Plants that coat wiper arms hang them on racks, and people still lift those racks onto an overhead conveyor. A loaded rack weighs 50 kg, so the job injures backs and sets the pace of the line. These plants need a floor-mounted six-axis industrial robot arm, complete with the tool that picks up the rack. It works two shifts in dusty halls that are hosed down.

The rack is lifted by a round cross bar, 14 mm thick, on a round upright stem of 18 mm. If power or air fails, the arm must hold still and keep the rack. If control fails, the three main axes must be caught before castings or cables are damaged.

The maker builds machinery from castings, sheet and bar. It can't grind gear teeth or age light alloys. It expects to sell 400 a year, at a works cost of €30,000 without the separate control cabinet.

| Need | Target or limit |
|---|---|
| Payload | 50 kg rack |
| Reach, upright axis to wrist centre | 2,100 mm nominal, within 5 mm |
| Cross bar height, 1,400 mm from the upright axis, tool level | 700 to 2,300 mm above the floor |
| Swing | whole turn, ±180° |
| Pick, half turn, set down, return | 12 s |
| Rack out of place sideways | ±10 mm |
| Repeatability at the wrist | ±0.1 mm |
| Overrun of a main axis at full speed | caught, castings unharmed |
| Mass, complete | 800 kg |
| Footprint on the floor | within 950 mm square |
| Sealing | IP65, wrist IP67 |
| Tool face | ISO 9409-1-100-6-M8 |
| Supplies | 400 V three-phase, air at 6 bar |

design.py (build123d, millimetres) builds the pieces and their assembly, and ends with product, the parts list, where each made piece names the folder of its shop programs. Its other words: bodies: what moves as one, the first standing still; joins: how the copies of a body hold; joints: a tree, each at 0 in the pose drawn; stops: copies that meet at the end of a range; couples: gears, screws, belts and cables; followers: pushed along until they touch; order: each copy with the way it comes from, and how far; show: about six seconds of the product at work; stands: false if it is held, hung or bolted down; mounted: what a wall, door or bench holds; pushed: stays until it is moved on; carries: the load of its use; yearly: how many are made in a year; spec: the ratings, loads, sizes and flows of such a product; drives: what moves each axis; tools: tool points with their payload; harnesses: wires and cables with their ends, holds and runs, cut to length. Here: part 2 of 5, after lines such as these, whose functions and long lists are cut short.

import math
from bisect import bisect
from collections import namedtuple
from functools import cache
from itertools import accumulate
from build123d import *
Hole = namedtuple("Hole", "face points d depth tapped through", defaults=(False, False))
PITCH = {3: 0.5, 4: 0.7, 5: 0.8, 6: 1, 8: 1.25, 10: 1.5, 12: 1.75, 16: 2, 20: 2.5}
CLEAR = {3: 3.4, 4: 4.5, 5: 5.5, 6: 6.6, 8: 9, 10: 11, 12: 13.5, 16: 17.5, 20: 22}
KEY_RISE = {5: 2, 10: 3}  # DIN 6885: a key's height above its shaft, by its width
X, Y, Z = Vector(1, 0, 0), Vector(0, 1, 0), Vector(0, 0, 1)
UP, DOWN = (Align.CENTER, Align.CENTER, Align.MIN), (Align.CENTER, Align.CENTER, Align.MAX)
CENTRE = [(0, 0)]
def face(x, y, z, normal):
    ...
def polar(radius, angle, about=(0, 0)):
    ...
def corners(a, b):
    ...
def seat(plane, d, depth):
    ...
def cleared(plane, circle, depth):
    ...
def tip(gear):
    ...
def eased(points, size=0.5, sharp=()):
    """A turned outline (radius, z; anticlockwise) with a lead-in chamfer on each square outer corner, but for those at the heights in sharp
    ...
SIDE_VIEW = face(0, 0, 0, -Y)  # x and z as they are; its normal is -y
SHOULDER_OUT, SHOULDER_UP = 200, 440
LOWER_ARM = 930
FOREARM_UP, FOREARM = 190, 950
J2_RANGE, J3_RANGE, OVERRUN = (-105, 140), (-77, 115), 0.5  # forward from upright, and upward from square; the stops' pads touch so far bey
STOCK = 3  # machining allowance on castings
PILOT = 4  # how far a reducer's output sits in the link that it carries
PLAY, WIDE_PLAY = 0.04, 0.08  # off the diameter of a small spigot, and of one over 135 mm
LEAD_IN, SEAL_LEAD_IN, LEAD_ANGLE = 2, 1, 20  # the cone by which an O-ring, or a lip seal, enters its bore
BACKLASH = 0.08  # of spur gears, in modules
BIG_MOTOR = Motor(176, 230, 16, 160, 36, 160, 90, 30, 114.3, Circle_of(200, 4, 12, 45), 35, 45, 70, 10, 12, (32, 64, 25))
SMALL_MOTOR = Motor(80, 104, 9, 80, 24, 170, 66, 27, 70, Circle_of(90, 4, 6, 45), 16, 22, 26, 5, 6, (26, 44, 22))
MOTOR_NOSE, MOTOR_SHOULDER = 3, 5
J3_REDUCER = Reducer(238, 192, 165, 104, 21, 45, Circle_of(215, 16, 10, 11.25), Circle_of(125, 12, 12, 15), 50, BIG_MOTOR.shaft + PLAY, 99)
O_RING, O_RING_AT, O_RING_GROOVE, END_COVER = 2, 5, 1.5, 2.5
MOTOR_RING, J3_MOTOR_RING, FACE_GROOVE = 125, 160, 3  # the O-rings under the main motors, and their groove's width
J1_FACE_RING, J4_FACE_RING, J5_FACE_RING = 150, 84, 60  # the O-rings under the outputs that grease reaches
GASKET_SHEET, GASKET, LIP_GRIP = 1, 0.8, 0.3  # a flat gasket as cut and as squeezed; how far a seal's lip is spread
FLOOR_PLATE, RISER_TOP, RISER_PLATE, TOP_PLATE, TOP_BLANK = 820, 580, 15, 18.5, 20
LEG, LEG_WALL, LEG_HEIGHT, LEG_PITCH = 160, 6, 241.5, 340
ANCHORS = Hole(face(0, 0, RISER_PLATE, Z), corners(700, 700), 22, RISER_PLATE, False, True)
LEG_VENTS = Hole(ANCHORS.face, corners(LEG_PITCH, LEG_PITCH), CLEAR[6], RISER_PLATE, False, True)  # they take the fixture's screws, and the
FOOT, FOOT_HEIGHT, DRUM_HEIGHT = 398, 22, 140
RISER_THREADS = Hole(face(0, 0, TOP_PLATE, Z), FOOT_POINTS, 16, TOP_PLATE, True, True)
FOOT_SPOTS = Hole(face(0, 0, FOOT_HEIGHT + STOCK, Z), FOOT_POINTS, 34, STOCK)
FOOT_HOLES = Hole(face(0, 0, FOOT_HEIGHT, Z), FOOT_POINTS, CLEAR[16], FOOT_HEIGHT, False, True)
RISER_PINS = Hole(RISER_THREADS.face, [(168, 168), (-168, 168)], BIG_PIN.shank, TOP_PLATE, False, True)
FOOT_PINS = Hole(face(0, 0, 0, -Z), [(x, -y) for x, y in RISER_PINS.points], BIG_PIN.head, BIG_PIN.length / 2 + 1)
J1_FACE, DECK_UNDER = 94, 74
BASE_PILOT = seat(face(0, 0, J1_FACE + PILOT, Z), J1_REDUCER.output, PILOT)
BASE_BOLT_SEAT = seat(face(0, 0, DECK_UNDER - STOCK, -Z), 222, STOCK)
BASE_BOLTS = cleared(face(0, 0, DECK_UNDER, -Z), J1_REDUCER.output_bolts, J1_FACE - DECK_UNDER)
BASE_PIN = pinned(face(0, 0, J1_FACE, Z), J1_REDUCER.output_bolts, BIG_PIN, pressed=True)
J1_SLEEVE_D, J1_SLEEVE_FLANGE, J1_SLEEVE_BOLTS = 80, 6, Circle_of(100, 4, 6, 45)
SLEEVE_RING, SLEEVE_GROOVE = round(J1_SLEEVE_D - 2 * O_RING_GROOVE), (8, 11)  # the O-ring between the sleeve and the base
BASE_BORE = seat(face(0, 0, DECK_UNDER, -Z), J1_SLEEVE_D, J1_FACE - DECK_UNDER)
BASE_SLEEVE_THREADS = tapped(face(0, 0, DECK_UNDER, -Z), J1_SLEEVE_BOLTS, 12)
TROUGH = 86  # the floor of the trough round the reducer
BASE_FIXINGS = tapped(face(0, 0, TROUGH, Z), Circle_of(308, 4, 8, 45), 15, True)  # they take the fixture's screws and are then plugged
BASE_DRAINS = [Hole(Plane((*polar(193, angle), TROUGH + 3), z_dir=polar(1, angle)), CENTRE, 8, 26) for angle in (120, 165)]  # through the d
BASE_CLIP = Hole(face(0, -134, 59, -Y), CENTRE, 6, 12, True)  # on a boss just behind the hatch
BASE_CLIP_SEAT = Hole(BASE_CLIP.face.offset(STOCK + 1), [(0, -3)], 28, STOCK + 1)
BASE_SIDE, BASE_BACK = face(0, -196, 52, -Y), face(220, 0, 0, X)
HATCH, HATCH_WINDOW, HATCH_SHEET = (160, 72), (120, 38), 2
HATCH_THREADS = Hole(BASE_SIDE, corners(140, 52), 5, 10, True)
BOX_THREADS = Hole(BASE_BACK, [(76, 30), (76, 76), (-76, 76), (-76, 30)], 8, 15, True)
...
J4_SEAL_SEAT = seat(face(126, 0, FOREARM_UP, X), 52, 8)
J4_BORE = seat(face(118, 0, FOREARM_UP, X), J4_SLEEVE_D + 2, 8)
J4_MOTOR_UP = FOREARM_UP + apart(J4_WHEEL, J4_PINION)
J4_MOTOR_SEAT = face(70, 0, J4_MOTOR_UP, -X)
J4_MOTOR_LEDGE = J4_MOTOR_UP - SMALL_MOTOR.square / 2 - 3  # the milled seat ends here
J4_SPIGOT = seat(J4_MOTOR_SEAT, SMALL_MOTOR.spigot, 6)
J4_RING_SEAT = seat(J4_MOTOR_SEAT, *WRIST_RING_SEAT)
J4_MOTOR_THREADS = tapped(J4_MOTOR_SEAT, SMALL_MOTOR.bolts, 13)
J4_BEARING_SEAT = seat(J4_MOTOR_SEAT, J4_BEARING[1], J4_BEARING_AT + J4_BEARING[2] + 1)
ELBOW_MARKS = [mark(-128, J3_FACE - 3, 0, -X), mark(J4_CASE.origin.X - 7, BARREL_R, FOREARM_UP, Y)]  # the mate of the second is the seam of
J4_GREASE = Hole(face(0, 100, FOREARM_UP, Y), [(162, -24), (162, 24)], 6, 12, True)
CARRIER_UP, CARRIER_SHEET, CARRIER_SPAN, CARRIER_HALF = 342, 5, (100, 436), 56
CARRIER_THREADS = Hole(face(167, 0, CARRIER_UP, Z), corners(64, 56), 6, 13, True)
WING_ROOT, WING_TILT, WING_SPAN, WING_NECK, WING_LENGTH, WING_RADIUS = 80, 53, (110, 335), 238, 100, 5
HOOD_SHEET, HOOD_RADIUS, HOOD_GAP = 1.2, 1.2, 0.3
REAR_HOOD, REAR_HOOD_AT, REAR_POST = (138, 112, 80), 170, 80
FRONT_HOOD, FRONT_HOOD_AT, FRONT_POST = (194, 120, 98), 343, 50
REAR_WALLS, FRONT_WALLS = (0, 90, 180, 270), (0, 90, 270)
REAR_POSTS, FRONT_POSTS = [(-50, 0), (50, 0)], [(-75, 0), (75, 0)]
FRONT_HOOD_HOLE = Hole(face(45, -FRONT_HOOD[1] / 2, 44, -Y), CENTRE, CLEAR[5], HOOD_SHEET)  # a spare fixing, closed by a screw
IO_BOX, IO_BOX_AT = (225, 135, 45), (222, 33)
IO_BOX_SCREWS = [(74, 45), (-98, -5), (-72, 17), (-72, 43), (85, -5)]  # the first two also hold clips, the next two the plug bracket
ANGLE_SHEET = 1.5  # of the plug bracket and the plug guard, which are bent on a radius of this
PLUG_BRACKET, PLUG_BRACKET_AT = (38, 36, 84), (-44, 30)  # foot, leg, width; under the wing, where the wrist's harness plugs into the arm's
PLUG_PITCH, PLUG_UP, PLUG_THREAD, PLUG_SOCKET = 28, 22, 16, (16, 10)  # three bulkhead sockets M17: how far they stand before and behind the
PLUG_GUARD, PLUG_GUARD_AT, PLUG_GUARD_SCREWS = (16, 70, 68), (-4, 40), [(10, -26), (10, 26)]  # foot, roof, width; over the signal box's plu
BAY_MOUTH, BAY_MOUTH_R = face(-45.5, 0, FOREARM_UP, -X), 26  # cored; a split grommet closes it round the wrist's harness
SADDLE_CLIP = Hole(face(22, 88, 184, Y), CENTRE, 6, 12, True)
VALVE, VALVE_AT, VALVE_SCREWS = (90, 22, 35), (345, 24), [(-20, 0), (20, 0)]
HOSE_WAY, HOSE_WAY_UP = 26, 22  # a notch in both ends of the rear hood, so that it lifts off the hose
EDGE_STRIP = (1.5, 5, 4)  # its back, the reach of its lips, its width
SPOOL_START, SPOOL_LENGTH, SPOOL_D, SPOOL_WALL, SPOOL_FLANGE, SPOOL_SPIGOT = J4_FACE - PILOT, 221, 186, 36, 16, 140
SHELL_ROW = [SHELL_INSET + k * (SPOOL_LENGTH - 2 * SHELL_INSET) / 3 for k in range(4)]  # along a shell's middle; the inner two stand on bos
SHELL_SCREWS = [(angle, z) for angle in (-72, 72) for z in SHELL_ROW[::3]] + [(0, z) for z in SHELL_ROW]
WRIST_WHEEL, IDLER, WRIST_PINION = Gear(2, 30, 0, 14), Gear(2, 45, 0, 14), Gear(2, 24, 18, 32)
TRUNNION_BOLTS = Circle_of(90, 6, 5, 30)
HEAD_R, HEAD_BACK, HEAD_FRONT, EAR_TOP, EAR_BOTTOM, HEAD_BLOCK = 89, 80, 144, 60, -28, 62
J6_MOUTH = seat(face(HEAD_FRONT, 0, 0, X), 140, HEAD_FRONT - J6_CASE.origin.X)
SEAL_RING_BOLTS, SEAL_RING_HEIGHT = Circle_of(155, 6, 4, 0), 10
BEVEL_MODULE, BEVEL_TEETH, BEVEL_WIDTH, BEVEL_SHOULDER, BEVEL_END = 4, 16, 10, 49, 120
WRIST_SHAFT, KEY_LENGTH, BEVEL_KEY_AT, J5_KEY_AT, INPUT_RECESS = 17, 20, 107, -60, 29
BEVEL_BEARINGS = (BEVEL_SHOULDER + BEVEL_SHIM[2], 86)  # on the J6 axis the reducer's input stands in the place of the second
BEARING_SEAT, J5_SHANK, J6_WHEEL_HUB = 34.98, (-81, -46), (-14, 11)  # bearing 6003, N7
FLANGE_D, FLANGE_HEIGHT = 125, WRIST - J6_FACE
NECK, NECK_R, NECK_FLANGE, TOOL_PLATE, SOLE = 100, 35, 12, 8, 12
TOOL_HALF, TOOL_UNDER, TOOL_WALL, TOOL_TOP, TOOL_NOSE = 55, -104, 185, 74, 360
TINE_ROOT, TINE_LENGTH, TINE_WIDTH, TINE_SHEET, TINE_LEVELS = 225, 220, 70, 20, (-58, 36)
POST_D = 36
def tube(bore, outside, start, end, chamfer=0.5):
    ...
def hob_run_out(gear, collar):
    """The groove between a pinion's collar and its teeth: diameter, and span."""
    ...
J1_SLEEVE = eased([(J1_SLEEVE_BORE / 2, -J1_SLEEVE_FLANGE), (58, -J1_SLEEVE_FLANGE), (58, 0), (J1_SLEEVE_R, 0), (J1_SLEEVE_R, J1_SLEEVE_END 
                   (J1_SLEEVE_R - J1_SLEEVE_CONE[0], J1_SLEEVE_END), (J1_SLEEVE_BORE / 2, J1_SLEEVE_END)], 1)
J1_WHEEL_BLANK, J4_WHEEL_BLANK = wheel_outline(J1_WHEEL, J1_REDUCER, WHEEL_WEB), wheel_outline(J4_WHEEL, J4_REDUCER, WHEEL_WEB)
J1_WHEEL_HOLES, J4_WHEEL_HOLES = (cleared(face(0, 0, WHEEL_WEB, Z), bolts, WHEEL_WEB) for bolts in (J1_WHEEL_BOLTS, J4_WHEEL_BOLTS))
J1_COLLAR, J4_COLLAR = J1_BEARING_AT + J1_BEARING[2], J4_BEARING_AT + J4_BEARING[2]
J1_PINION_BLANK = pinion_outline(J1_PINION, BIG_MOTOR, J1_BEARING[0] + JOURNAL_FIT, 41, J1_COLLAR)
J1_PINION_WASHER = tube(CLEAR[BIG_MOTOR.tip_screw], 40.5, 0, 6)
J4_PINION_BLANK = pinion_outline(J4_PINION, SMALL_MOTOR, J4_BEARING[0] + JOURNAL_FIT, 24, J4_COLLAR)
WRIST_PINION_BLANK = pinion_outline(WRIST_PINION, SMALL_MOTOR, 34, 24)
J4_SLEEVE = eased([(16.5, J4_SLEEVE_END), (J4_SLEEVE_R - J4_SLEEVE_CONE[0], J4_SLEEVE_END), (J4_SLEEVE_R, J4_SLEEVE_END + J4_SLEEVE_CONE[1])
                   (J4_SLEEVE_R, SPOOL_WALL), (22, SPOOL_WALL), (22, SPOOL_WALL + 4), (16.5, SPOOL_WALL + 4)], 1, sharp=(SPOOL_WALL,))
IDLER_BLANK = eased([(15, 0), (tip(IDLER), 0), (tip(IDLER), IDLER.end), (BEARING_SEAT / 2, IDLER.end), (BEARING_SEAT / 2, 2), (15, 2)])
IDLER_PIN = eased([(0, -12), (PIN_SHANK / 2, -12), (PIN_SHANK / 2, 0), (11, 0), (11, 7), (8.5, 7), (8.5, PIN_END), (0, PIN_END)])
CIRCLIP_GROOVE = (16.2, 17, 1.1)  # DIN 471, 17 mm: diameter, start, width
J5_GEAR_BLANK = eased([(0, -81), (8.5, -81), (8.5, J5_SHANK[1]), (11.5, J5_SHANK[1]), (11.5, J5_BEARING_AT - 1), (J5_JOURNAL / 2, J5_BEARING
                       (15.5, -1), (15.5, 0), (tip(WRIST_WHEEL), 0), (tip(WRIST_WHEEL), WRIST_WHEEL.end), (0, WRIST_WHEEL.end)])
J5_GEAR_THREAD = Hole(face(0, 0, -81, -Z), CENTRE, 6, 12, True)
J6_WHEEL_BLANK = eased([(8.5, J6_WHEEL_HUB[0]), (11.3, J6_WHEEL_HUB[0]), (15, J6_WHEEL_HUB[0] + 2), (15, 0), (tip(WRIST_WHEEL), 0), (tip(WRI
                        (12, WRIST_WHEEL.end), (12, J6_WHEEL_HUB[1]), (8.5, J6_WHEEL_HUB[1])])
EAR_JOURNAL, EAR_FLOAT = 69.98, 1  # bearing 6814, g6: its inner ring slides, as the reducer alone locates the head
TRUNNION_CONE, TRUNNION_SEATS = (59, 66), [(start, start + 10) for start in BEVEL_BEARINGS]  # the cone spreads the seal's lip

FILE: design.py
TRUNNION = eased([(BEARING_SEAT / 2, BEVEL_BEARINGS[0]), (24, BEVEL_BEARINGS[0]), (32.5, TRUNNION_CONE[0]), (EAR_JOURNAL / 2, TRUNNION_CONE[1]), (EAR_JOURNAL / 2, HEAD_R + EAR_FLOAT),
                  (37.98, HEAD_R + EAR_FLOAT), (37.98, 101), (51, 101), (51, 106), (25, 106), (25, TRUNNION_SEATS[1][1]), *[(BEARING_SEAT / 2, z) for z in TRUNNION_SEATS[1][::-1]],
                  (15, BEVEL_BEARINGS[1]), (15, TRUNNION_SEATS[0][1]), (BEARING_SEAT / 2, TRUNNION_SEATS[0][1])])
TRUNNION_HOLES = cleared(face(0, 0, 106, Z), TRUNNION_BOLTS, 5)
SPACER = tube(17.2, 22, 0, 26)
BEVEL_THREAD = Hole(face(0, 0, BEVEL_END, Z), CENTRE, 6, 12, True)
BEVEL_BORES = [seat(BEVEL_THREAD.face, 5, 28), seat(face(0, 0, 27, -Z), 8, 66)]  # the air pipe's way
SEAL_RING = eased([(66.5, -3), ((J6_MOUTH.d - WIDE_PLAY) / 2, -3), ((J6_MOUTH.d - WIDE_PLAY) / 2, 0), (83, 0), (83, SEAL_RING_HEIGHT), (70, SEAL_RING_HEIGHT), (70, 3), (66.5, 3)])
FLANGE = eased([(0, 0), (48, 0), (48, -PILOT), (FLANGE_D / 2, -PILOT), (FLANGE_D / 2, FLANGE_HEIGHT), (31.5, FLANGE_HEIGHT), (31.5, FLANGE_HEIGHT - 6), (0, FLANGE_HEIGHT - 6)])
TOOL_NECK = eased([(25, -5), (31.48, -5), (31.48, 0), (FLANGE_D / 2, 0), (FLANGE_D / 2, NECK_FLANGE), (NECK_R, NECK_FLANGE), (NECK_R, NECK), (25, NECK)])
LOW_POST = tube(13, POST_D, 0, TINE_LEVELS[0] - TOOL_UNDER - SOLE)
HIGH_POST = tube(13, POST_D, 0, TINE_LEVELS[1] - TINE_LEVELS[0] - TINE_SHEET)


def on_cone(rise, scale=1.0):
    """A point (radius, z) of the mitre gear's back cone, so far above the pitch circle; scale moves it toward the apex."""
    pitch = BEVEL_MODULE * BEVEL_TEETH / 2
    return scale * (pitch + rise / math.sqrt(2)), scale * (pitch - rise / math.sqrt(2))


BEVEL_TOE = 1 - BEVEL_WIDTH / (BEVEL_MODULE * BEVEL_TEETH / math.sqrt(2))
BEVEL_TIP, BEVEL_BACKLASH = 0.8 * BEVEL_MODULE, 0.3  # stub teeth with a full round root
BEVEL_BLANK = [(0, on_cone(-6, BEVEL_TOE)[1]), on_cone(-6, BEVEL_TOE), on_cone(BEVEL_TIP, BEVEL_TOE), on_cone(BEVEL_TIP), on_cone(-11), (11, on_cone(-11)[1]),
               (11, BEVEL_SHOULDER), (8.5, BEVEL_SHOULDER), (8.5, BEVEL_END - 0.5), (8, BEVEL_END), (0, BEVEL_END)]

# ---------------------------------------------------------------- features


def turned(points, plane=Plane.XY):
    """The solid that an outline (radius, z) sweeps about the plane's normal."""
    outline = Face(Wire.make_polygon([plane.from_local_coords((r * math.cos(0.3), r * math.sin(0.3), z)) for r, z in points]))
    return Solid.revolve(outline, 360, Axis(plane.origin, plane.z_dir))


def drill(*groups, point=0.0):
    """Bores, seats and holes; under a blind thread the tap drill goes three pitches deeper. point: the cone of a twist drill, in diameters."""
    tools = []
    for hole in groups:
        outline = [(0, -hole.depth - point * hole.d), (hole.d / 2, -hole.depth), (hole.d / 2, 0), (0, 0)]
        if hole.tapped and not hole.through:
            core, deep = round(hole.d - PITCH[hole.d] + 0.01, 1) / 2, hole.depth + 3 * PITCH[hole.d]
            outline[:1] = [(0, -deep), (core, -deep), (core, -hole.depth)]
        tools += [turned(outline, Plane(at)) for at in places(hole)]
    for tool in tools if len(groups) > 1 and len(tools) < 8 else [tools]:
        add(tool, mode=Mode.SUBTRACT)


def places(hole, lift=0.0):
    return [hole.face.location * Pos(u, v, lift) for u, v in hole.points]


def spot(hole, d, depth):
    """The spot face over a hole."""
    return Hole(hole.face.offset(depth), hole.points, d, depth)


def cut_groove(root, span):
    add(turned([(root / 2, span[0]), (root, span[0]), (root, span[1]), (root / 2, span[1])]), mode=Mode.SUBTRACT)


def cut_face_groove(plane, ring_bore):
    middle = (ring_bore + O_RING) / 2
    add(turned([(middle + side * FACE_GROOVE / 2, z) for side, z in ((-1, -O_RING_GROOVE), (1, -O_RING_GROOVE), (1, 0), (-1, 0))], plane), mode=Mode.SUBTRACT)


def cut_lead_in(hole, length=LEAD_IN):
    r, flare = hole.d / 2, math.tan(math.radians(LEAD_ANGLE))
    add(turned([(0, -length - 1), (r - flare, -length - 1), (r + length * flare, 0), (0, 0)], hole.face), mode=Mode.SUBTRACT)


def belt(circles, grow=0.0):
    """The face inside a taut band round circles (x, y, radius), listed anticlockwise."""
    rounds = [(Vector(x, y), r + grow) for x, y, r in circles]
    spans = list(zip(rounds, rounds[1:] + rounds[:1]))
    normals = [math.degrees(math.atan2((b - a).Y, (b - a).X) - math.acos((r - s) / (b - a).length)) for (a, r), (b, s) in spans]
    edges = []
    for ((a, r), (b, s)), before, after in zip(spans, normals[-1:] + normals, normals):
        sweep = (after - before) % 360
        edges.append(Edge.make_three_point_arc(*(a + Vector(polar(r, before + sweep * part)) for part in (0, 0.5, 1))))
        edges.append(Edge.make_line(a + Vector(polar(r, after)), b + Vector(polar(s, after))))
    return Face(Wire(edges))


def oblong(x0, x1, y0, y1, r):
    return [(x1 - r, y1 - r, r), (x0 + r, y1 - r, r), (x0 + r, y0 + r, r), (x1 - r, y0 + r, r)]


def centred(width, height, r):
    return oblong(-width / 2, width / 2, -height / 2, height / 2, r)


def pad(circles, plane, start, end, draft=1.5, grow=0.0):
    """A boss on the band round circles, from start to end along the plane's normal, narrowing by its draft."""
    lean = abs(end - start) * math.tan(math.radians(draft))
    if not draft:
        return Solid.extrude(plane.offset(start) * belt(circles, grow), plane.z_dir * (end - start))
    return Solid.make_loft([(plane.offset(start) * belt(circles, grow)).outer_wire(), (plane.offset(end) * belt(circles, grow - lean)).outer_wire()], True)


def ridged(solid, pull, *ends):
    """Drafts flat ends that lie across the parting, both ways from it."""
    for end in ends:
        for side in (1, -1):
            solid = solid.split(Plane(end.origin, z_dir=end.z_dir + pull * side * math.tan(math.radians(1.2))), Keep.BOTTOM)
    return solid


def half_tooth(radius, module, teeth, backlash):
    """Half the angle that a 20 degree involute tooth takes at this radius."""
    pitch, pressure = module * teeth / 2, math.radians(20)
    rolled = math.acos(min(pitch * math.cos(pressure) / radius, 1))
    return math.degrees((math.pi * module / 2 - backlash / 2) / (2 * pitch) + math.tan(pressure) - pressure - math.tan(rolled) + rolled)


def cut_teeth(gear):
    root, top = tip(gear) - 2.25 * gear.module, tip(gear) + 0.2
    foot = max(gear.module * gear.teeth / 2 * math.cos(math.radians(20)), root + 0.2)
    flank = [(r, half_tooth(r, gear.module, gear.teeth, BACKLASH * gear.module)) for r in (root, foot, (foot + top) / 2, top)]
    edges, step = [], 360 / gear.teeth
    for k in range(gear.teeth):
        rise, fall = ([polar(r, k * step + side * half) for r, half in flank] for side in (-1, 1))
        edges += [Edge.make_line(*rise[:2]), Edge.make_three_point_arc(*rise[1:]), Edge.make_line(rise[3], fall[3]), Edge.make_three_point_arc(*fall[:0:-1]),
                  Edge.make_line(fall[1], fall[0]), Edge.make_line(fall[0], polar(root, (k + 1) * step - flank[0][1]))]
    gaps = Face(Wire.make_circle(top + 2), [Wire(edges)])
    extrude(Pos(0, 0, gear.start) * gaps, gear.end - gear.start, dir=Z, mode=Mode.SUBTRACT)


def keyway_top(bore, key):
    return bore / 2 + KEY_RISE[key] + 0.3


def cut_keyway(bore, key, start, end):
    with Locations((0, 0, start)):
        Box(keyway_top(bore, key), key, end - start, align=(Align.MIN, Align.CENTER, Align.MIN), mode=Mode.SUBTRACT)


def cut_keyseat(at):
    with BuildSketch(face(WRIST_SHAFT / 2 - 3, 0, at, X)) as slot:
        SlotOverall(KEY_LENGTH, 5, rotation=90)
    extrude(slot.sketch, 4, mode=Mode.SUBTRACT)


def section(x, y0, y1, z0, z1, n, mid, slope):
    """The outline across X at x: y0 to y1 wide at height mid, z0 to z1 high. n: 2 an ellipse, 6 nearly square, above and below. Both halves lean in by slope."""
    y, half, edges = (y0 + y1) / 2, (y1 - y0) / 2, []
    for high, power in zip((z1 - mid, z0 - mid), n):
        lean = min(slope * abs(high), 0.6 * half)
        turns = [k * math.pi / 400 for k in range(401)]
        rise = [abs(math.sin(t)) ** (2 / power) if 0 < k < 400 else 0 for k, t in enumerate(turns)]
        fine = [Vector(x, y + (half - lean * r) * math.copysign(abs(math.cos(t)) ** (2 / power), math.cos(t)), mid + high * r) for t, r in zip(turns, rise)]
        run = [0, *accumulate((b - a).length for a, b in zip(fine, fine[1:]))]
        spots = [(bisect(run, s := run[-1] * k / 16) - 1, s) for k in range(1, 16)]
        points = [fine[0], *(fine[i] + (fine[i + 1] - fine[i]) * ((s - run[i]) / (run[i + 1] - run[i])) for i, s in spots), fine[-1]]
        ways = [Vector(0, -lean, way * high).normalized() * (run[-1] / 16) for way in (1, -1)]
        edges.append(Edge.make_spline(points, ways, parameters=list(range(17)), scale=False))
    return Wire(edges)


def even(rows):
    """Rows at even steps, on curves that pass through the given ones and never overshoot them."""
    flat = [(*r[:5], *(r[5] if isinstance(r[5], tuple) else (r[5], r[5])), r[6]) for r in rows]
    steps = [math.hypot(b[0] - a[0], max(abs(v - u) for u, v in zip(a[1:5], b[1:5]))) for a, b in zip(flat, flat[1:])]
    rates = [[(v - u) / h for u, v in zip(a, b)] for a, b, h in zip(flat, flat[1:], steps)]
    slopes = [rates[0], *([2 * p * q / (p + q) if p * q > 0 else 0 for p, q in zip(a, b)] for a, b in zip(rates, rates[1:])), rates[-1]]
    out, count = [], min(max(round(sum(steps) / 30), 14), 28)
    for i in range(count):
        s, k = i * sum(steps) / (count - 1), 0
        while k < len(steps) - 1 and s > steps[k]:
            s, k = s - steps[k], k + 1
        t, h = s / steps[k], steps[k]
        r = [(1 + 2 * t) * (1 - t) ** 2 * a + t * (1 - t) ** 2 * h * p + t * t * (3 - 2 * t) * b + t * t * (t - 1) * h * q
             for a, b, p, q in zip(flat[k], flat[k + 1], slopes[k], slopes[k + 1])]
        out.append((*r[:5], (r[5], r[6]), r[7]))
    return out


def body(rows, at=Plane.XY, draft=2.5):
    """A smooth solid along X through rows (x, y0, y1, z0, z1, n, mid), drafted from mid both ways."""
    return Solid.make_loft([at * section(*row, math.tan(math.radians(draft))) for row in even(rows)])


# ---------------------------------------------------------------- riser


def make_floor_plate():
    with BuildPart() as plate:
        with BuildSketch():
            RectangleRounded(FLOOR_PLATE, FLOOR_PLATE, 8)
        extrude(amount=RISER_PLATE)
        drill(ANCHORS, LEG_VENTS)
    return plate.part


def make_riser_leg():
    with BuildPart() as leg:
        with BuildSketch():
            RectangleRounded(LEG, LEG, 2 * LEG_WALL)
            RectangleRounded(LEG - 2 * LEG_WALL, LEG - 2 * LEG_WALL, LEG_WALL, mode=Mode.SUBTRACT)
        extrude(amount=LEG_HEIGHT)
    return leg.part


def make_riser_top():
    with BuildPart() as plate:
        with BuildSketch():
            RectangleRounded(RISER_TOP, RISER_TOP, 8)
        extrude(amount=TOP_PLATE)
        drill(RISER_THREADS, RISER_PINS)
    return plate.part


# ---------------------------------------------------------------- base


@cache
def base_outside():
    with BuildPart() as base:
        add(pad(oblong(-FOOT / 2, FOOT / 2, -FOOT / 2, FOOT / 2, 24), Plane.XY, -STOCK, FOOT_HEIGHT + 2, 2))
        add(turned([(0, 0), (197, 0), (196, 27), (192, 34), (189, DRUM_HEIGHT - 3), (186, DRUM_HEIGHT), (0, DRUM_HEIGHT)]))
        add(pad(oblong(-88, 88, -FOOT / 2 - 0.8, FOOT / 2 + 0.8, 8), Plane.XY, -STOCK, 92, 1.1))
        for angle in range(45, 360, 90):
            add(turned([(0, 10), (26, 10), (16, DRUM_HEIGHT - 8), (11, DRUM_HEIGHT - 4), (0, DRUM_HEIGHT - 4)], face(*polar(186, angle), 0, Z)))
        add(pad(oblong(124, BASE_BACK.origin.X + 5, -127, 127, 10), Plane.XY, -STOCK, DOG_SEAT.origin.Z + 4, 1.1))
        add(turned([(0, J1_FACE + PILOT), (130, J1_FACE + PILOT), (138, TROUGH), (170, TROUGH), (176, 92), (179, DRUM_HEIGHT + 1), (0, DRUM_HEIGHT + 1)]), mode=Mode.SUBTRACT)
        add(pad(oblong(147, 200, -120, 120, 4), Plane.XY, TROUGH - 6, DOG_SEAT.origin.Z + 4, 1.1))  # the inner wall of the dog's slot
    return base.part


@cache
def base_core():
    """The room under the deck, with the cable tunnel."""
    with BuildPart() as core:
        add(turned([(0, -30), (176, -30), (179, -STOCK), (176, 64), (169, DECK_UNDER - 2), (37, DECK_UNDER - 2), (35, 115), (0, 115)]))
        add(pad(oblong(120, 250, -58, 58, 10), Plane.XY, -STOCK, 68, 2))
        add(pad(oblong(194, 255, -62, 62, 10), Plane.XY, -STOCK, 76, 2))
        add(pad(oblong(-10, 10, BASE_CLIP.face.origin.Y - STOCK, -113, 3), Plane.XY, 80, 50, 1.5), mode=Mode.SUBTRACT)
    return core.part


def make_base():
    with BuildPart() as base:
        add(base_outside())
        add(base_core(), mode=Mode.SUBTRACT)
        split(bisect_by=Plane.XY)
        split(bisect_by=BASE_BACK, keep=Keep.BOTTOM)
        split(bisect_by=BASE_SIDE, keep=Keep.BOTTOM)
        with BuildSketch(BASE_SIDE):
            RectangleRounded(*HATCH_WINDOW, 9)
        extrude(amount=-40, mode=Mode.SUBTRACT)
        with BuildSketch(DOG_SEAT):
            Rectangle(*DOG_LAND)
        extrude(amount=20, mode=Mode.SUBTRACT)
        with BuildSketch(DOG_SEAT):
            RectangleRounded(DOG_WAY, DOG_SLOT, DOG_SLOT_CORNER)
        extrude(amount=-DOG_WAY, mode=Mode.SUBTRACT)
        drill(BASE_PILOT, BASE_BOLT_SEAT, BASE_BORE, BASE_CLIP_SEAT)
        cut_lead_in(BASE_BORE)
        drill(FOOT_SPOTS)
        drill(*BASE_DRAINS, point=0.3)
        drill(FOOT_HOLES, FOOT_PINS, BASE_FIXINGS, BASE_BOLTS, BASE_PIN, BASE_SLEEVE_THREADS, BASE_CLIP, HATCH_THREADS, BOX_THREADS, KEEPER_THREADS, BASE_MARK)
        cut_face_groove(BASE_PIN.face, J1_FACE_RING)
    return base.part


def make_dog():
    with BuildPart() as dog:
        Box(DOG_SIDE, DOG_LENGTH, DOG_SIDE, align=UP)
        Box(*DOG_HORN, align=UP)
        drill(*DOG_CUPS, *DOG_SOCKETS)
    return dog.part


def make_crush_tube():
    with BuildPart() as buffer:
        with BuildSketch():
            Circle(CRUSH_TUBE / 2)
            Circle(CRUSH_TUBE / 2 - CRUSH_WALL, mode=Mode.SUBTRACT)
        extrude(amount=CRUSH_LENGTH)
    return buffer.part


def make_dog_pad():
    with BuildPart() as buffer:
        Cylinder(CRUSH_TUBE / 2, DOG_PAD, align=UP)
    return buffer.part


def make_keeper():
    with BuildPart() as keeper:
        with BuildSketch():
            RectangleRounded(*KEEPER[:2], 8)
            RectangleRounded(DOG_HORN[0] + 1, KEEPER_SLOT, 1, mode=Mode.SUBTRACT)
        extrude(amount=KEEPER[2])
        drill(KEEPER_HOLES)
    return keeper.part


def sector(inner, outer, angle):
    """A part of a ring, with its middle on +x."""
    with BuildSketch() as outline:
        with BuildLine():
            arcs = [ThreePointArc(*[polar(radius, side * angle / 2) for side in (-1, 0, 1)]) for radius in (inner, outer)]
            for end in (0, 1):
                Line(*[arc @ end for arc in arcs])
        make_face()
    return outline.sketch


def make_striker():
    with BuildPart() as striker:
        extrude(sector(*STRIKER_SPAN, STRIKER_ARC), STRIKER_PLATE, dir=Z)
        with BuildSketch(STRIKER_SINKS.face):
            Circle(STRIKER_SPAN[1] + 1)
            Rectangle(3 * STRIKER_R, STRIKER_NOSE, mode=Mode.SUBTRACT)
        extrude(amount=STRIKER_PLATE, mode=Mode.SUBTRACT)
        drill(STRIKER_SINKS, STRIKER_MARK)
        drill(STRIKER_HOLES)
    return striker.part


def hatch_outline():
    with BuildSketch() as outline:
        RectangleRounded(*HATCH, 4)
        with Locations(*HATCH_THREADS.points):
            Circle(CLEAR[5] / 2, mode=Mode.SUBTRACT)
    return outline.sketch


def make_hatch():
    with BuildPart() as hatch:
        extrude(hatch_outline(), HATCH_SHEET)
    return hatch.part


def make_hatch_gasket():
    with BuildPart() as gasket:
        with BuildSketch():
            add(hatch_outline())
            RectangleRounded(*HATCH_WINDOW, 9, mode=Mode.SUBTRACT)
        extrude(amount=GASKET_SHEET)
    return gasket.part


BOX_LOW, BOX_HIGH = BOX_MIDDLE - BOX_HEIGHT / 2, BOX_MIDDLE + BOX_HEIGHT / 2
BOX_OUTLINE = oblong(*BOX_SPAN, BOX_LOW, BOX_HIGH, 10)
BOX_BAYS = [oblong(left, right, BOX_LOW + BOX_WALL, BOX_HIGH - BOX_WALL, 14)
            for left, right in ((BOX_SPAN[0] + BOX_WALL, BOX_SPLIT - BOX_WALL / 2), (BOX_SPLIT + BOX_WALL / 2, BOX_SPAN[1] - BOX_WALL))]

@cache
def connector_box_outside():
    rim = BOX_DEPTH + STOCK
    with BuildPart() as box:
        add(pad(BOX_OUTLINE, BASE_BACK, -STOCK, rim, 1.1, grow=1.6))
        for bay in BOX_BAYS:
            add(pad(bay, BASE_BACK, rim + 1, BOX_FLOOR + 2), mode=Mode.SUBTRACT)
        add([turned([(0, -BOX_DEPTH), (9.5, -BOX_DEPTH), (7.5, STOCK), (0, STOCK)], Plane(at)) for at in places(PLATE_THREADS)])
        add(turned([(0, -15), (11, -15), (9, 2), (0, 2)], Plane(places(EARTH_THREAD)[0])))
        add(pad(oblong(-56, 56, 24, 68, 12), BASE_BACK, rim + 1, -STOCK - 1), mode=Mode.SUBTRACT)  # the cable window
    return box.part


def make_connector_box():
    with BuildPart() as box:
        add(connector_box_outside())
        split(bisect_by=BASE_BACK)
        split(bisect_by=BOX_RIM, keep=Keep.BOTTOM)
        drill(BOX_SPOTS, spot(EARTH_THREAD, BOX_SPOTS.d, 2))
        drill(BOX_HOLES, PLATE_THREADS, EARTH_THREAD)
    return box.part


def make_box_gasket():
    with BuildPart() as gasket:
        with BuildSketch():
            add(belt(BOX_OUTLINE))
            for bay in BOX_BAYS:
                add(belt(bay), mode=Mode.SUBTRACT)
            with Locations(*PLATE_THREADS.points):
                Circle(7.5)
                Circle(CLEAR[5] / 2, mode=Mode.SUBTRACT)
        extrude(amount=GASKET_SHEET)
    return gasket.part


def box_plate(width):
    with BuildSketch() as outline:
        RectangleRounded(width - 1, BOX_HEIGHT, 10)
        with Locations(*corners(width - PLATE_INSET, BOX_HEIGHT - PLATE_INSET)):
            Circle(CLEAR[5] / 2, mode=Mode.SUBTRACT)
    return outline.sketch


SOCKET_THREADS = Hole(face(0, 0, BOX_SHEET, Z), [(x + u, y + v) for x, y in SOCKETS for u, v in SOCKET_SCREWS], 4, BOX_SHEET, True, True)


def make_socket_plate():
    with BuildPart() as plate:
        with BuildSketch():
            add(box_plate(SOCKET_PLATE))
            with Locations(*SOCKETS):
                RectangleRounded(*SOCKET_CUTOUT, 2, mode=Mode.SUBTRACT)
        extrude(amount=BOX_SHEET)
        drill(SOCKET_THREADS)
    return plate.part


POST_THREADS = Hole(face(*BOARD_AT, 0, -Z), BOARD_HOLES, 3, BOX_SHEET, True, True)


def make_battery_plate():
    with BuildPart() as plate:
        with BuildSketch():
            add(box_plate(BATTERY_PLATE))
            with Locations(*AIR_PORTS):
                Circle(AIR_PORT_D / 2 + 0.25, mode=Mode.SUBTRACT)
        extrude(amount=BOX_SHEET)
        drill(POST_THREADS)
    return plate.part


def make_battery_board():
    with BuildPart() as board:
        with BuildSketch():
            Rectangle(*BOARD[:2])
            with Locations(*BOARD_HOLES, *[(x + peg, y) for x, y in CELL_HOLDERS for peg in HOLDER_PEGS]):
                Circle(1.6, mode=Mode.SUBTRACT)
        extrude(amount=BOARD[2])
    return board.part


def turned_piece(outline, *holes):
    with BuildPart() as piece:
        with BuildSketch(Plane.XZ):
            Polygon(*outline, align=None)
        revolve(axis=Axis.Z)
        for group in holes:
            drill(group)
    return piece.part


J1_SLEEVE_HOLES = cleared(face(0, 0, -J1_SLEEVE_FLANGE, -Z), J1_SLEEVE_BOLTS, J1_SLEEVE_FLANGE)


def make_j1_sleeve():
    with BuildPart() as sleeve:
        add(turned_piece(J1_SLEEVE, J1_SLEEVE_HOLES))
        cut_groove(SLEEVE_RING, SLEEVE_GROOVE)
    return sleeve.part


# ---------------------------------------------------------------- gears


def wheel(blank, gear, *holes):
    with BuildPart() as piece:
        add(turned_piece(blank, *holes))
        cut_teeth(gear)
    return piece.part


def pinion(blank, gear, motor, collar=None):
    with BuildPart() as piece:
        add(wheel(blank, gear))
        cut_keyway(motor.shaft, motor.key, MOTOR_SHOULDER, motor.reach + 1)
        if collar:
            cut_groove(*hob_run_out(gear, collar))
    return piece.part


def make_j1_wheel():
    return wheel(J1_WHEEL_BLANK, J1_WHEEL, J1_WHEEL_HOLES)


def make_j1_pinion():
    return pinion(J1_PINION_BLANK, J1_PINION, BIG_MOTOR, J1_COLLAR)


def make_j1_pinion_washer():
    return turned_piece(J1_PINION_WASHER)


def make_j4_wheel():
    return wheel(J4_WHEEL_BLANK, J4_WHEEL, J4_WHEEL_HOLES)


def make_j4_pinion():
    return pinion(J4_PINION_BLANK, J4_PINION, SMALL_MOTOR, J4_COLLAR)


def make_wrist_pinion():
    return pinion(WRIST_PINION_BLANK, WRIST_PINION, SMALL_MOTOR)


def make_idler():
    return wheel(IDLER_BLANK, IDLER)


def make_idler_pin():
    d, start, width = CIRCLIP_GROOVE
    with BuildPart() as pin:
        add(turned_piece(IDLER_PIN))
        cut_groove(d, (start, start + width))
    return pin.part


def make_j5_gear():
    with BuildPart() as gear:
        add(wheel(J5_GEAR_BLANK, WRIST_WHEEL, J5_GEAR_THREAD))
        cut_keyseat(J5_KEY_AT)
    return gear.part


def make_j6_wheel():
    with BuildPart() as gear:
        add(wheel(J6_WHEEL_BLANK, WRIST_WHEEL))
        cut_keyway(WRIST_SHAFT, 5, *J6_WHEEL_HUB)
    return gear.part


def bevel_flank():
    """One side of a tooth gap on the unrolled back cone, as (along the gap, across it): the middle of the round root, then the involute outward."""
    teeth = BEVEL_TEETH * math.sqrt(2)
    pitch = BEVEL_MODULE * teeth / 2
    radii = [pitch + BEVEL_MODULE * rise for rise in (-0.65, -0.4, -0.1, 0.2, 0.55, 0.95)]
    flank = [polar(r, 180 / teeth - half_tooth(r, BEVEL_MODULE, teeth, BEVEL_BACKLASH)) for r in radii]
    return [(flank[0][0] - flank[0][1], 0), *flank]


def on_back_cone(along, across):
    """A point of the plane that touches the back cone, at the gap that lies on +x."""
    radius, z = on_cone(along - BEVEL_MODULE * BEVEL_TEETH / math.sqrt(2))
    return Vector(radius, across, z)


def make_bevel_shaft():
    root, *flank = bevel_flank()
    sections = []
    for scale in (BEVEL_TOE - 0.04, 1.04):
        left, right = ([on_back_cone(u, side * v) * scale for u, v in flank] for side in (1, -1))
        sections.append(Wire([Edge.make_spline(left[::-1]), Edge.make_three_point_arc(left[0], on_back_cone(*root) * scale, right[0]),
                              Edge.make_spline(right), Edge.make_line(right[-1], left[-1])]))
    with BuildPart() as shaft:
        add(turned_piece(BEVEL_BLANK, BEVEL_THREAD, *BEVEL_BORES))
        cut_keyseat(BEVEL_KEY_AT)
        with PolarLocations(0, BEVEL_TEETH):
            add(Solid.make_loft(sections, True), mode=Mode.SUBTRACT)
    return shaft.part


# ---------------------------------------------------------------- turret

SHOULDER_AXIS = face(SHOULDER_OUT, 0, SHOULDER_UP, Y)


@cache
def turret_outside():
    x, y = J1_MOTOR_AT
    half = BIG_MOTOR.square / 2
    with BuildPart() as turret:
        add(ridged(turned([(0, 170), (TURRET_R, 170), (TURRET_R, 214), (206, 222), (172, 235), (130, 243), (0, 243)]), Y, face(0, 0, TURRET_UNDER - 5.9, -Z), face(0, 0, 242, Z)))
        add(pad([(-231, 201.5, 4), (-101, 247.5, 4), (-231, 270, 4)], SIDE_VIEW, 230, -60, 1.1, grow=5.3), mode=Mode.SUBTRACT)  # room for the lower arm on its rear stop
        add(body([(*row, TOWER_CREST) for row in TOWER_ROWS], Plane((0, 0, 0), x_dir=Z, z_dir=Y), 4))
        add(turned([(0, 109), (153, 109), (151, 150), (143, 180), (131, 206), (126, 210), (0, 210)], SHOULDER_AXIS))
        add(turned([(0, 200), (66, 200), (74, 250), (80, 300), (84, J1_MOTOR_UP - 10), (0, J1_MOTOR_UP - 10)], face(x, y, 0, Z)))
        add(pad(oblong(x - half - 3, x + half + 3, J1_MOTOR_UP - 30, J1_MOTOR_UP + 6, 6), SIDE_VIEW, half - y, -half - y, 1.1))
        (_, out, high), (wide, tall) = RIM_THREADS.face.origin, RIM_LAND
        for land in RIM_LANDS:
            add(pad(oblong(land - wide / 2, land + wide / 2, high - tall / 2, high + tall / 2, 5), SIDE_VIEW, -TOWER_CREST, -out, 1.1, grow=1.4))
        for start in (-TOWER_CREST - 110, -TOWER_CREST + 110):
            for left, floor in ((-160, J1_MOTOR_UP + 2.5), (J1_MOTOR_LEDGE - 3.5, J1_MOTOR_UP - 6)):
                add(pad(oblong(left, J1_MOTOR_LEDGE + 10.5, floor, 400, 4), SIDE_VIEW, start, -TOWER_CREST, 1.1), mode=Mode.SUBTRACT)
        add(turned([(0, MOTOR_SIDE + STOCK), (112, MOTOR_SIDE + STOCK), (115, 211), (0, 211)], SHOULDER_AXIS), mode=Mode.SUBTRACT)
    return turret.part


@cache
def turret_cores():
    """The J1 gear chamber; and the J2 chamber with the sweep of the stop and the cable way."""
    with BuildPart() as swivel:
        add(turned([(0, 128), (136, 156), (136, 195), (119, 195), (119, 221), (114, 226), (37, 226), (37, 262), (3, 269), (0, 269)]))
        add(turned([(0, 196), (37, 196), (37, 258), (54, 270), (54, 362), (8, 371), (0, 371)], face(*J1_MOTOR_AT, 0, Z)))
    with BuildPart() as shoulder:
        add(pad(TOWER_WINDOW, SIDE_VIEW, -20, -180, 1))
        add(turned([(0, 0), (149, 0), (149, 200), (0, 200)], SHOULDER_AXIS), mode=Mode.SUBTRACT)
        fillet(shoulder.edges(Select.NEW).filter_by_position(Axis.Y, 50, 150), WINDOW_FILLET)
        add(turned([(0, 20), (182, 20), (180, 88), (153, 92), (152, 109.5), (119, 109.5), (118, 144), (54, 144), (53, 185), (0, 185)], SHOULDER_AXIS))
        add(pad(oblong(160, 230, 158, 186, 12), Plane.XY, 262, 338, 0))
    return swivel.part, shoulder.part


def make_turret():
    with BuildPart() as turret:
        add(turret_outside())
        for core in turret_cores():
            add(core, mode=Mode.SUBTRACT)
        split(bisect_by=Plane.XY.offset(TURRET_UNDER))
        with Locations((J1_MOTOR_LEDGE, J1_MOTOR_AT[1], J1_MOTOR_UP)):
            Box(200, 200, 10, align=(Align.MAX, Align.CENTER, Align.MIN), mode=Mode.SUBTRACT)
        drill(TURRET_CASE_SEAT, TURRET_SEAL_SEAT, TURRET_BORE, J1_SPIGOT, J1_BEARING_SEAT)
        drill(J2_CASE_FACE, J2_CASE_SEAT, J2_RECESS, J2_SPIGOT, spot(TURRET_CLIPS, 68, 6), spot(TURRET_GREASE, 24, 6))
        drill(TURRET_CASE_THREADS, TURRET_CLIPS, TURRET_GREASE, J1_MOTOR_THREADS, J2_CASE_THREADS, J2_MOTOR_THREADS, J2_GREASE, RIM_THREADS)
        drill(STRIKER_THREADS, TURRET_PIN, J2_CASE_PIN, TURRET_MARK)
        for motor_seat, case_seat in ((J1_MOTOR_SEAT, TURRET_CASE_SEAT), (J2_MOTOR_SEAT, J2_CASE_SEAT)):
            cut_face_groove(motor_seat, MOTOR_RING)
            cut_lead_in(case_seat)
        cut_lead_in(TURRET_SEAL_SEAT, SEAL_LEAD_IN)
    return turret.part


# ---------------------------------------------------------------- lower arm

ARM_LOFT = Plane((0, 0, 0), x_dir=Z, z_dir=-X)


def beam(rows, wall=0):
    return body([(z, far + wall, near - wall, wall - front, back - wall, 5.5, 0) for z, far, near, front, back in rows], ARM_LOFT)


@cache
def lower_arm_outside():
    with BuildPart() as arm:
        add(ridged(beam([(-44, -150, 10, 104, 104), *ARM_ROWS]), X, face(0, 0, -43.5, -Z)))
        hub = turned([(0, -50), (HUB_R - 18, -50), (HUB_R + 1, -32), (HUB_R + 1, 46), (0, 46)], face(0, 0, 0, Y))
        add(ridged(hub, X, face(0, -47, 0, -Y), face(0, 43.5, 0, Y)))
        head = turned([(0, -8), (HUB_R, -8), (HUB_R, 138), (HUB_R - 4, 147), (126, 152), (123, MOTOR_SIDE + 8), (0, MOTOR_SIDE + 8)], face(0, 0, LOWER_ARM, Y))
        add(ridged(head, X, J3_CASE.offset(2 * STOCK), J3_MOTOR_SEAT.offset(2 * STOCK - 0.5)))
        for side in (1, -1):
            add(pad(oblong(0, 44, 84, 190, 8), Plane.YZ, 0, side * 122, 1.5) & turned([(0, -5), (184, -5), (184, 50), (0, 50)], face(0, 0, 0, Y)))  # the land of the stop
            add(pad(oblong(-193, -160, 114, 148, 8), Plane.YZ, 0, side * 64, 1.5))  # the land of the shield
        add(pad(centred(*ARM_COVER), HAND_FACE, HAND_FACE.origin.X, 0, 1.5, grow=3))
    return arm.part


@cache
def lower_arm_cores():
    """The hollow of the beam with the shoulder scoop and the cable's way out; and the J3 gear chamber."""
    with BuildPart() as hollow:
        add(beam([(40, -182, 14, 112, 112), (110, -177, 14, 112, 112), (175, -168, 22, 110, 104), *ARM_ROWS[4:10], (780, 6, 127, 107, 107)], ARM_WALL))
        add(pad(oblong(-42, 42, -10, 42, 12), Plane.XY, 742, 790, 0), mode=Mode.SUBTRACT)  # the boss behind the J3 stop
        add(turned([(0, -250), (ARM_SCOOP + 4, -228), (ARM_SCOOP, -2), (ARM_SCOOP - 7, J2_FACE - ARM_HUB - STOCK), (ARM_HUB_BORE / 2, J2_FACE - ARM_HUB - STOCK),
                    (ARM_HUB_BORE / 2, 75), (0, 86)], face(0, 0, 0, Y)))
        add(pad(oblong(42, 98, 680, 772, 26), Plane.YZ, 0, -140, 1.5))
        add(pad(centred(*HAND_HOLE), HAND_FACE, HAND_FACE.origin.X, 45, 1.5, grow=2.4))
        with Locations(face(*ARM_BRIDGE, Y)):
            Torus(*BRIDGE, mode=Mode.SUBTRACT)
    chamber = turned([(0, -58), (92, -40), (92, 44), (112, 60), (112, 130), (104, 138), (54, 138), (54, 200), (0, 211)], face(0, 0, LOWER_ARM, Y))
    return hollow.part, chamber


def make_lower_arm():
    with BuildPart() as arm:
        add(lower_arm_outside())
        for core in lower_arm_cores():
            add(core, mode=Mode.SUBTRACT)
        split(bisect_by=SHIELD_FACE, keep=Keep.BOTTOM)
        drill(ARM_FACE, ARM_PILOT, ARM_BOLT_SEAT, J3_CASE_FACE, J3_CASE_SEAT, J3_MOTOR_FACE, J3_SPIGOT)
        with BuildSketch(*STOP_SEATS):
            RectangleRounded(*STOP_POCKET)
        extrude(amount=2 * STOP_SUNK, mode=Mode.SUBTRACT)
        drill(*ARM_FIXING_SINKS, point=0.3)
        drill(*STOP_THREADS, ARM_SPOTS, ARM_PIN, J3_CASE_PIN, *ARM_MARKS)
        drill(*ARM_FIXINGS, ARM_BOLTS, ARM_STOP_THREADS, SHIELD_THREADS, J3_CASE_THREADS, J3_MOTOR_THREADS, J3_GREASE, ARM_CLIPS, ARM_COVER_THREADS)
        cut_face_groove(J3_MOTOR_SEAT, J3_MOTOR_RING)  # outside the fixture's holes, which open into the grease
        cut_lead_in(J3_CASE_SEAT)
    return arm.part


def make_arm_cover():
    with BuildPart() as cover:
        with BuildSketch():
            RectangleRounded(*ARM_COVER)
            with Locations(*ARM_COVER_THREADS.points):
                Circle(CLEAR[5] / 2, mode=Mode.SUBTRACT)
        extrude(amount=ARM_COVER_SHEET)
    return cover.part


def make_stop_block():
    with BuildPart() as block:
        Box(*STOP_BLOCK, align=UP)
        drill(STOP_SINKS, STOP_HOLES)
    return block.part


def pad_face(angle, side, *radii):
    """Points of the plane in which a stop's pad ends, when its block stands at this angle."""
    return [polar(STOP_REACH, angle + side * 90, polar(out, angle)) for out in radii]


FIXED_STOP_OUTER = STOP_R + STOP_PAD[1] / 2
FIXED_STOP_ENDS = [pad_face(-STOP_ANGLE - limit - side * OVERRUN - FIXED_STOP_ANGLE, -side, FIXED_STOP_INNER - 20, FIXED_STOP_OUTER) for limit, side in zip(J2_RANGE, (-1, 1))]


def fixed_stop_body():
    """Its ends meet the whole face of the lower arm's pads."""
    rear, front = FIXED_STOP_ENDS
    with BuildPart() as stop:
        with BuildSketch():
            with BuildLine():
                Polyline(*rear[::-1], *front)
                ThreePointArc(rear[1], (FIXED_STOP_OUTER, 0), front[1])
            make_face()
        extrude(amount=FIXED_STOP_PLATE, dir=Z)
        extrude(sector(FIXED_STOP_INNER - 20, *FIXED_STOP_TAIL[:2]), FIXED_STOP_TAIL[2], dir=Z)
        Cylinder(FIXED_STOP_INNER, FIXED_STOP_PLATE, rotation=(0, 0, 180), align=UP, mode=Mode.SUBTRACT)
        for _, corner in FIXED_STOP_ENDS:
            fillet(stop.edges().filter_by(Axis.Z).filter_by_position(Axis.Z, 0, FIXED_STOP_TAIL[2]).sort_by_distance(corner)[0], 4)
    return stop.part


def make_fixed_stop():
    with BuildPart() as stop:
        add(fixed_stop_body())
        drill(FIXED_STOP_SINKS, FIXED_STOP_HOLES, FIXED_STOP_RELIEF)
        drill(FIXED_STOP_EYES)
    return stop.part


def make_stop_pad():
    with BuildPart() as buffer:
        with BuildSketch():
            RectangleRounded(*STOP_PAD[:2], 3)
        extrude(amount=STOP_PAD[2])
    return buffer.part


def make_shield():
    """Covers the upper half of the lower arm's mouth, and guides the harness onto the J2 axis."""
    with BuildPart() as shield:
        with BuildSketch():
            add(belt([(0, 0, 40), (80, 60, 20), (58, 130, 14), (-58, 130, 14), (-80, 60, 20)]))
            Circle(SHOULDER_GLAND / 2 + 0.25, mode=Mode.SUBTRACT)
            with Locations(*SHIELD_THREADS.points):
                Circle(CLEAR[6] / 2, mode=Mode.SUBTRACT)
        extrude(amount=SHIELD_SHEET)
    return shield.part


# ---------------------------------------------------------------- elbow

FOREARM_AXIS, J4_MOTOR_AXIS = face(0, 0, FOREARM_UP, X), face(0, 0, J4_MOTOR_UP, X)
SADDLE_ROWS = [(-46, 156, 228, -62, 62, 3), (-10, 145, 237, -88, 84, 3.2), (60, 127, 243, -102, 100, 3.2), (115, 103, 267, -106, 106, 2.6), (175, 84, 296, -107, 107, 2)]
KEEL, KEEL_END, KEEL_DRAFT, KEEL_FILLET = [(20, 160, 14), (-24, 172, 14), (-36, 152, 16)], 34, 6, 10  # a rib under the saddle's tail leads its load into the cheek
KEEL_RUN_OUT = Plane(face(0, 0, 139, -Z).location * Rot(35, 0, 0))  # it clears the lower arm's back on the rear stop
CABLE_BAY_ROWS = [(-30, 168, 214, -40, 40, 3), (-5, 158, 224, -62, 66, 3), (60, 142, 229, -80, 86, 3), (111, 124, 240, -86, 88, 2.6)]


@cache
def elbow_outside():
    with BuildPart() as elbow:
        add(pad(CHEEK_OUTLINE, SIDE_VIEW, -J3_FACE - PILOT - STOCK, 116, 6))
        add(pad(KEEL, SIDE_VIEW, -J3_FACE - PILOT - STOCK, -KEEL_END, KEEL_DRAFT).split(KEEL_RUN_OUT, Keep.BOTTOM))
        fillet(elbow.faces().filter_by(Axis.Y).sort_by(Axis.Y)[1].inner_wires().edges(), KEEL_FILLET)
        add(pad(CHEEK_OUTLINE, SIDE_VIEW, 120, -J3_FACE + CHEEK + STOCK, 4, grow=-20), mode=Mode.SUBTRACT)
        barrel = turned([(0, 111), (70, 111), (88, 122), (104, 145), (BARREL_R - 1, 170), (BARREL_R, 224), (0, 224)], FOREARM_AXIS)
        add(ridged(barrel, Y, J4_CASE.offset(STOCK + 2)))
        add(ridged(body([(*row, 0) for row in SADDLE_ROWS], SIDE_VIEW, 1.5), Y, BAY_MOUTH))
        add(ridged(turned([(0, 64), (54, 64), (54, 158), (46, 167), (0, 174)], J4_MOTOR_AXIS), Y, J4_MOTOR_SEAT.offset(STOCK + 1)))
        for side in (1, -1):
            add(pad(oblong(118, 214, 270, CARRIER_UP + 4, 8), SIDE_VIEW, 0, side * 42, 2))
        add(turned([(0, J3_FACE + PILOT + STOCK), (ELBOW_FACE.d / 2, J3_FACE + PILOT + STOCK), (HUB_R + 4, J3_FACE / 3), (HUB_R + 4, 0), (HUB_R + 8, 120), (0, 120)],
                   face(0, 0, 0, Y)), mode=Mode.SUBTRACT)
        for lug, thick in zip(J3_LUGS, J3_LUG):
            with BuildSketch(lug):
                RectangleRounded(STOP_PAD[1] + 6, thick, 2)
            extrude(amount=-J3_FACE)
    return elbow.part

@cache
def elbow_core():
    """The cable bay and the J4 gear chamber."""
    with BuildPart() as core:
        add(turned([(0, -72), (BAY_MOUTH_R, -66), (BAY_MOUTH_R, 100), (18, 100), (18, 126), (72, 126), (81, 133), (88, 175), (88, 260), (0, 278)], FOREARM_AXIS))
        add(body([(*row, 0) for row in CABLE_BAY_ROWS], SIDE_VIEW, 1.5))
        add(turned([(0, 33), (28, 40), (28, 152), (25, 155), (0, 155)], J4_MOTOR_AXIS))
    return core.part


J4_GREASE_WAYS = J4_GREASE._replace(d=5, depth=32, tapped=False, through=True)


def make_elbow_housing():
    with BuildPart() as elbow:
        add(elbow_outside())
        add(elbow_core(), mode=Mode.SUBTRACT)
        split(bisect_by=CARRIER_THREADS.face, keep=Keep.BOTTOM)
        drill(ELBOW_FACE, ELBOW_PILOT, ELBOW_BOLT_SEAT, spot(J4_GREASE, 22, 12), spot(SADDLE_CLIP, 54, 14))
        with Locations((J4_MOTOR_SEAT.origin.X, 0, J4_MOTOR_LEDGE)):
            Box(40, 130, 110, align=(Align.MAX, Align.CENTER, Align.MIN), mode=Mode.SUBTRACT)
        drill(J4_CASE_FACE, J4_CASE_SEAT, J4_SEAL_SEAT, J4_BORE, J4_SPIGOT, J4_RING_SEAT, J4_BEARING_SEAT)
        drill(ELBOW_BOLTS, ELBOW_FIXINGS, J4_CASE_THREADS, J4_MOTOR_THREADS, J4_GREASE, CARRIER_THREADS, SADDLE_CLIP)
        drill(J4_GREASE_WAYS, ELBOW_PIN, J4_CASE_PIN, *ELBOW_MARKS)
        cut_lead_in(J4_CASE_SEAT)
        cut_lead_in(J4_SEAL_SEAT, SEAL_LEAD_IN)
    return elbow.part


def clamp_holes(size, bolts):
    return cleared(face(0, 0, size[2], Z), bolts, size[2])


def clamp_ring(size, bolts):
    with BuildPart() as clamp:
        with BuildSketch():
            Circle(size[1] / 2)
            Circle(size[0] / 2, mode=Mode.SUBTRACT)
        extrude(amount=size[2])
        drill(clamp_holes(size, bolts))
    return clamp.part


def make_j3_clamp_ring():
    return clamp_ring(J3_CLAMP, J3_REDUCER.output_bolts)


WING = Pos(0, WING_ROOT, -WING_RADIUS) * Rot(-WING_TILT, 0, 0) * Pos(0, 0, WING_RADIUS)  # the underside of the carrier's wing, from the end of its bend
CARRIER_POSTS = [(REAR_HOOD_AT + u, v) for u, v in REAR_POSTS] + [(FRONT_HOOD_AT + u, v) for u, v in FRONT_POSTS]
CARRIER_POST_THREADS = Hole(face(0, 0, CARRIER_SHEET, Z), CARRIER_POSTS, 5, CARRIER_SHEET, True, True)
VALVE_THREADS = Hole(face(*VALVE_AT, CARRIER_SHEET, Z), VALVE_SCREWS, 4, CARRIER_SHEET, True, True)


def carrier_deck():
    with BuildSketch() as deck:
        add(belt(oblong(*CARRIER_SPAN, -CARRIER_HALF, CARRIER_HALF, 5)))
        Polygon((WING_SPAN[0], 0), (WING_NECK, 0), (WING_NECK, WING_ROOT), (WING_SPAN[0], WING_ROOT), align=None)
        with Locations(*[(CARRIER_THREADS.face.origin.X + u, v) for u, v in CARRIER_THREADS.points]):
            Circle(CLEAR[6] / 2, mode=Mode.SUBTRACT)
    return deck.sketch


def carrier_wing():
    with BuildSketch() as wing:
        Polygon((WING_SPAN[0], 0), (WING_NECK, 0), (WING_NECK, 14), (WING_SPAN[1], 14), (WING_SPAN[1], WING_LENGTH), (WING_SPAN[0], WING_LENGTH), align=None)
        with Locations(IO_BOX_AT), Locations(*IO_BOX_SCREWS):
            Circle(CLEAR[6] / 2, mode=Mode.SUBTRACT)
    return wing.sketch


def make_carrier():
    with BuildPart() as carrier:
        extrude(carrier_deck(), CARRIER_SHEET)
        revolve(carrier.faces().sort_by(Axis.Y)[-1], Axis((0, WING_ROOT, -WING_RADIUS), -X), WING_TILT)
        extrude(WING * carrier_wing(), CARRIER_SHEET)
        drill(CARRIER_POST_THREADS, VALVE_THREADS)
    return carrier.part


def angle_piece(size, *holes):
    """A sheet bent square: its foot lies along +x and its leg stands along +z, from the outer corner."""
    foot, leg, width = size
    with BuildPart() as piece:
        with BuildSketch(Plane.XZ) as outline:
            Polygon((0, 0), (foot, 0), (foot, ANGLE_SHEET), (ANGLE_SHEET, ANGLE_SHEET), (ANGLE_SHEET, leg), (0, leg), align=None)
            for at in (0, ANGLE_SHEET):
                fillet(outline.vertices().sort_by_distance((at, at))[0], 2 * ANGLE_SHEET - at)
        extrude(amount=width / 2, both=True)
        drill(*holes)
    return piece.part


ANGLE_FOOT, ANGLE_LEG = face(0, 0, ANGLE_SHEET, Z), face(ANGLE_SHEET, 0, 0, X)
BRACKET_HOLES = Hole(ANGLE_FOOT, [(PLUG_BRACKET_AT[0] - x, y - PLUG_BRACKET_AT[1]) for x, y in IO_BOX_SCREWS[2:4]], CLEAR[6], ANGLE_SHEET)
BRACKET_SOCKETS = Hole(ANGLE_LEG, [(k * PLUG_PITCH, PLUG_UP) for k in (-1, 0, 1)], PLUG_THREAD + 0.3, ANGLE_SHEET)
PLUG_GUARD_HOLES = Hole(ANGLE_FOOT, PLUG_GUARD_SCREWS, CLEAR[4], ANGLE_SHEET)


def make_plug_bracket():
    return angle_piece(PLUG_BRACKET, BRACKET_HOLES, BRACKET_SOCKETS)


def make_plug_guard():
    return angle_piece(PLUG_GUARD, PLUG_GUARD_HOLES)


def hood(size, posts, walls):
    """A folded tray that lies on its crown, with relieved corners."""
    length, width, height = size
    bend = HOOD_RADIUS + HOOD_SHEET
    with BuildPart() as tray:
        with BuildSketch():
            Rectangle(length - 2 * bend, width - 2 * bend)
            with Locations(*posts):
                Circle(CLEAR[5] / 2, mode=Mode.SUBTRACT)
        extrude(amount=HOOD_SHEET)
        for turn in walls:
            out, along = (width, length) if turn % 180 else (length, width)
            with BuildSketch(Plane.XZ.rotated((0, 0, turn))):
                with Locations((out / 2 - bend, bend)):
                    Circle(bend)
                    Circle(HOOD_RADIUS, mode=Mode.SUBTRACT)
                    Rectangle(bend, bend, align=(Align.MIN, Align.MAX), mode=Mode.INTERSECT)
                with Locations((out / 2, bend)):
                    Rectangle(HOOD_SHEET, height - bend, align=(Align.MAX, Align.MIN))
            extrude(amount=along / 2 - bend - HOOD_GAP, both=True)
    return tray.part


HOSE_NOTCH = face(0, -VALVE_AT[1], REAR_HOOD[2] - HOSE_WAY_UP, X)


def notch(grow=0.0):
    with BuildSketch() as outline:
        Circle(HOSE_WAY / 2 + grow)
        Rectangle(HOSE_WAY + 2 * grow, HOSE_WAY_UP, align=(Align.CENTER, Align.MIN))
    return outline.sketch


def make_rear_hood():
    with BuildPart() as tray:
        add(hood(REAR_HOOD, REAR_POSTS, REAR_WALLS))
        extrude(HOSE_NOTCH * notch(), REAR_HOOD[0], both=True, mode=Mode.SUBTRACT)
    return tray.part


def make_edge_strip():
    back, lips, width = EDGE_STRIP
    with BuildPart() as strip:
        extrude(notch(lips) - notch(-back), width / 2, both=True)
        extrude(notch(lips + 1) - notch(), HOOD_SHEET / 2 - 0.1, both=True, mode=Mode.SUBTRACT)
    return strip.part


def make_front_hood():
    with BuildPart() as tray:
        add(hood(FRONT_HOOD, FRONT_POSTS, FRONT_WALLS))
        drill(FRONT_HOOD_HOLE)
    return tray.part


# ---------------------------------------------------------------- forearm


def radial(radius, angle, z):
    return Plane((*polar(radius, angle), z), x_dir=Z, z_dir=polar(1, angle))


SHELL_THREADS = [Hole(radial(SPOOL_D / 2, half + angle, z), CENTRE, 4, 9, True) for half in (0, 180) for angle, z in SHELL_SCREWS]


def shell_bosses():
    return [turned([(0, -24), (8, -24), (6, STOCK), (0, STOCK)], radial(SPOOL_D / 2, half, z)) for half in (0, 180) for z in SHELL_ROW[1:3]]


def make_j4_sleeve():
    return turned_piece(J4_SLEEVE)
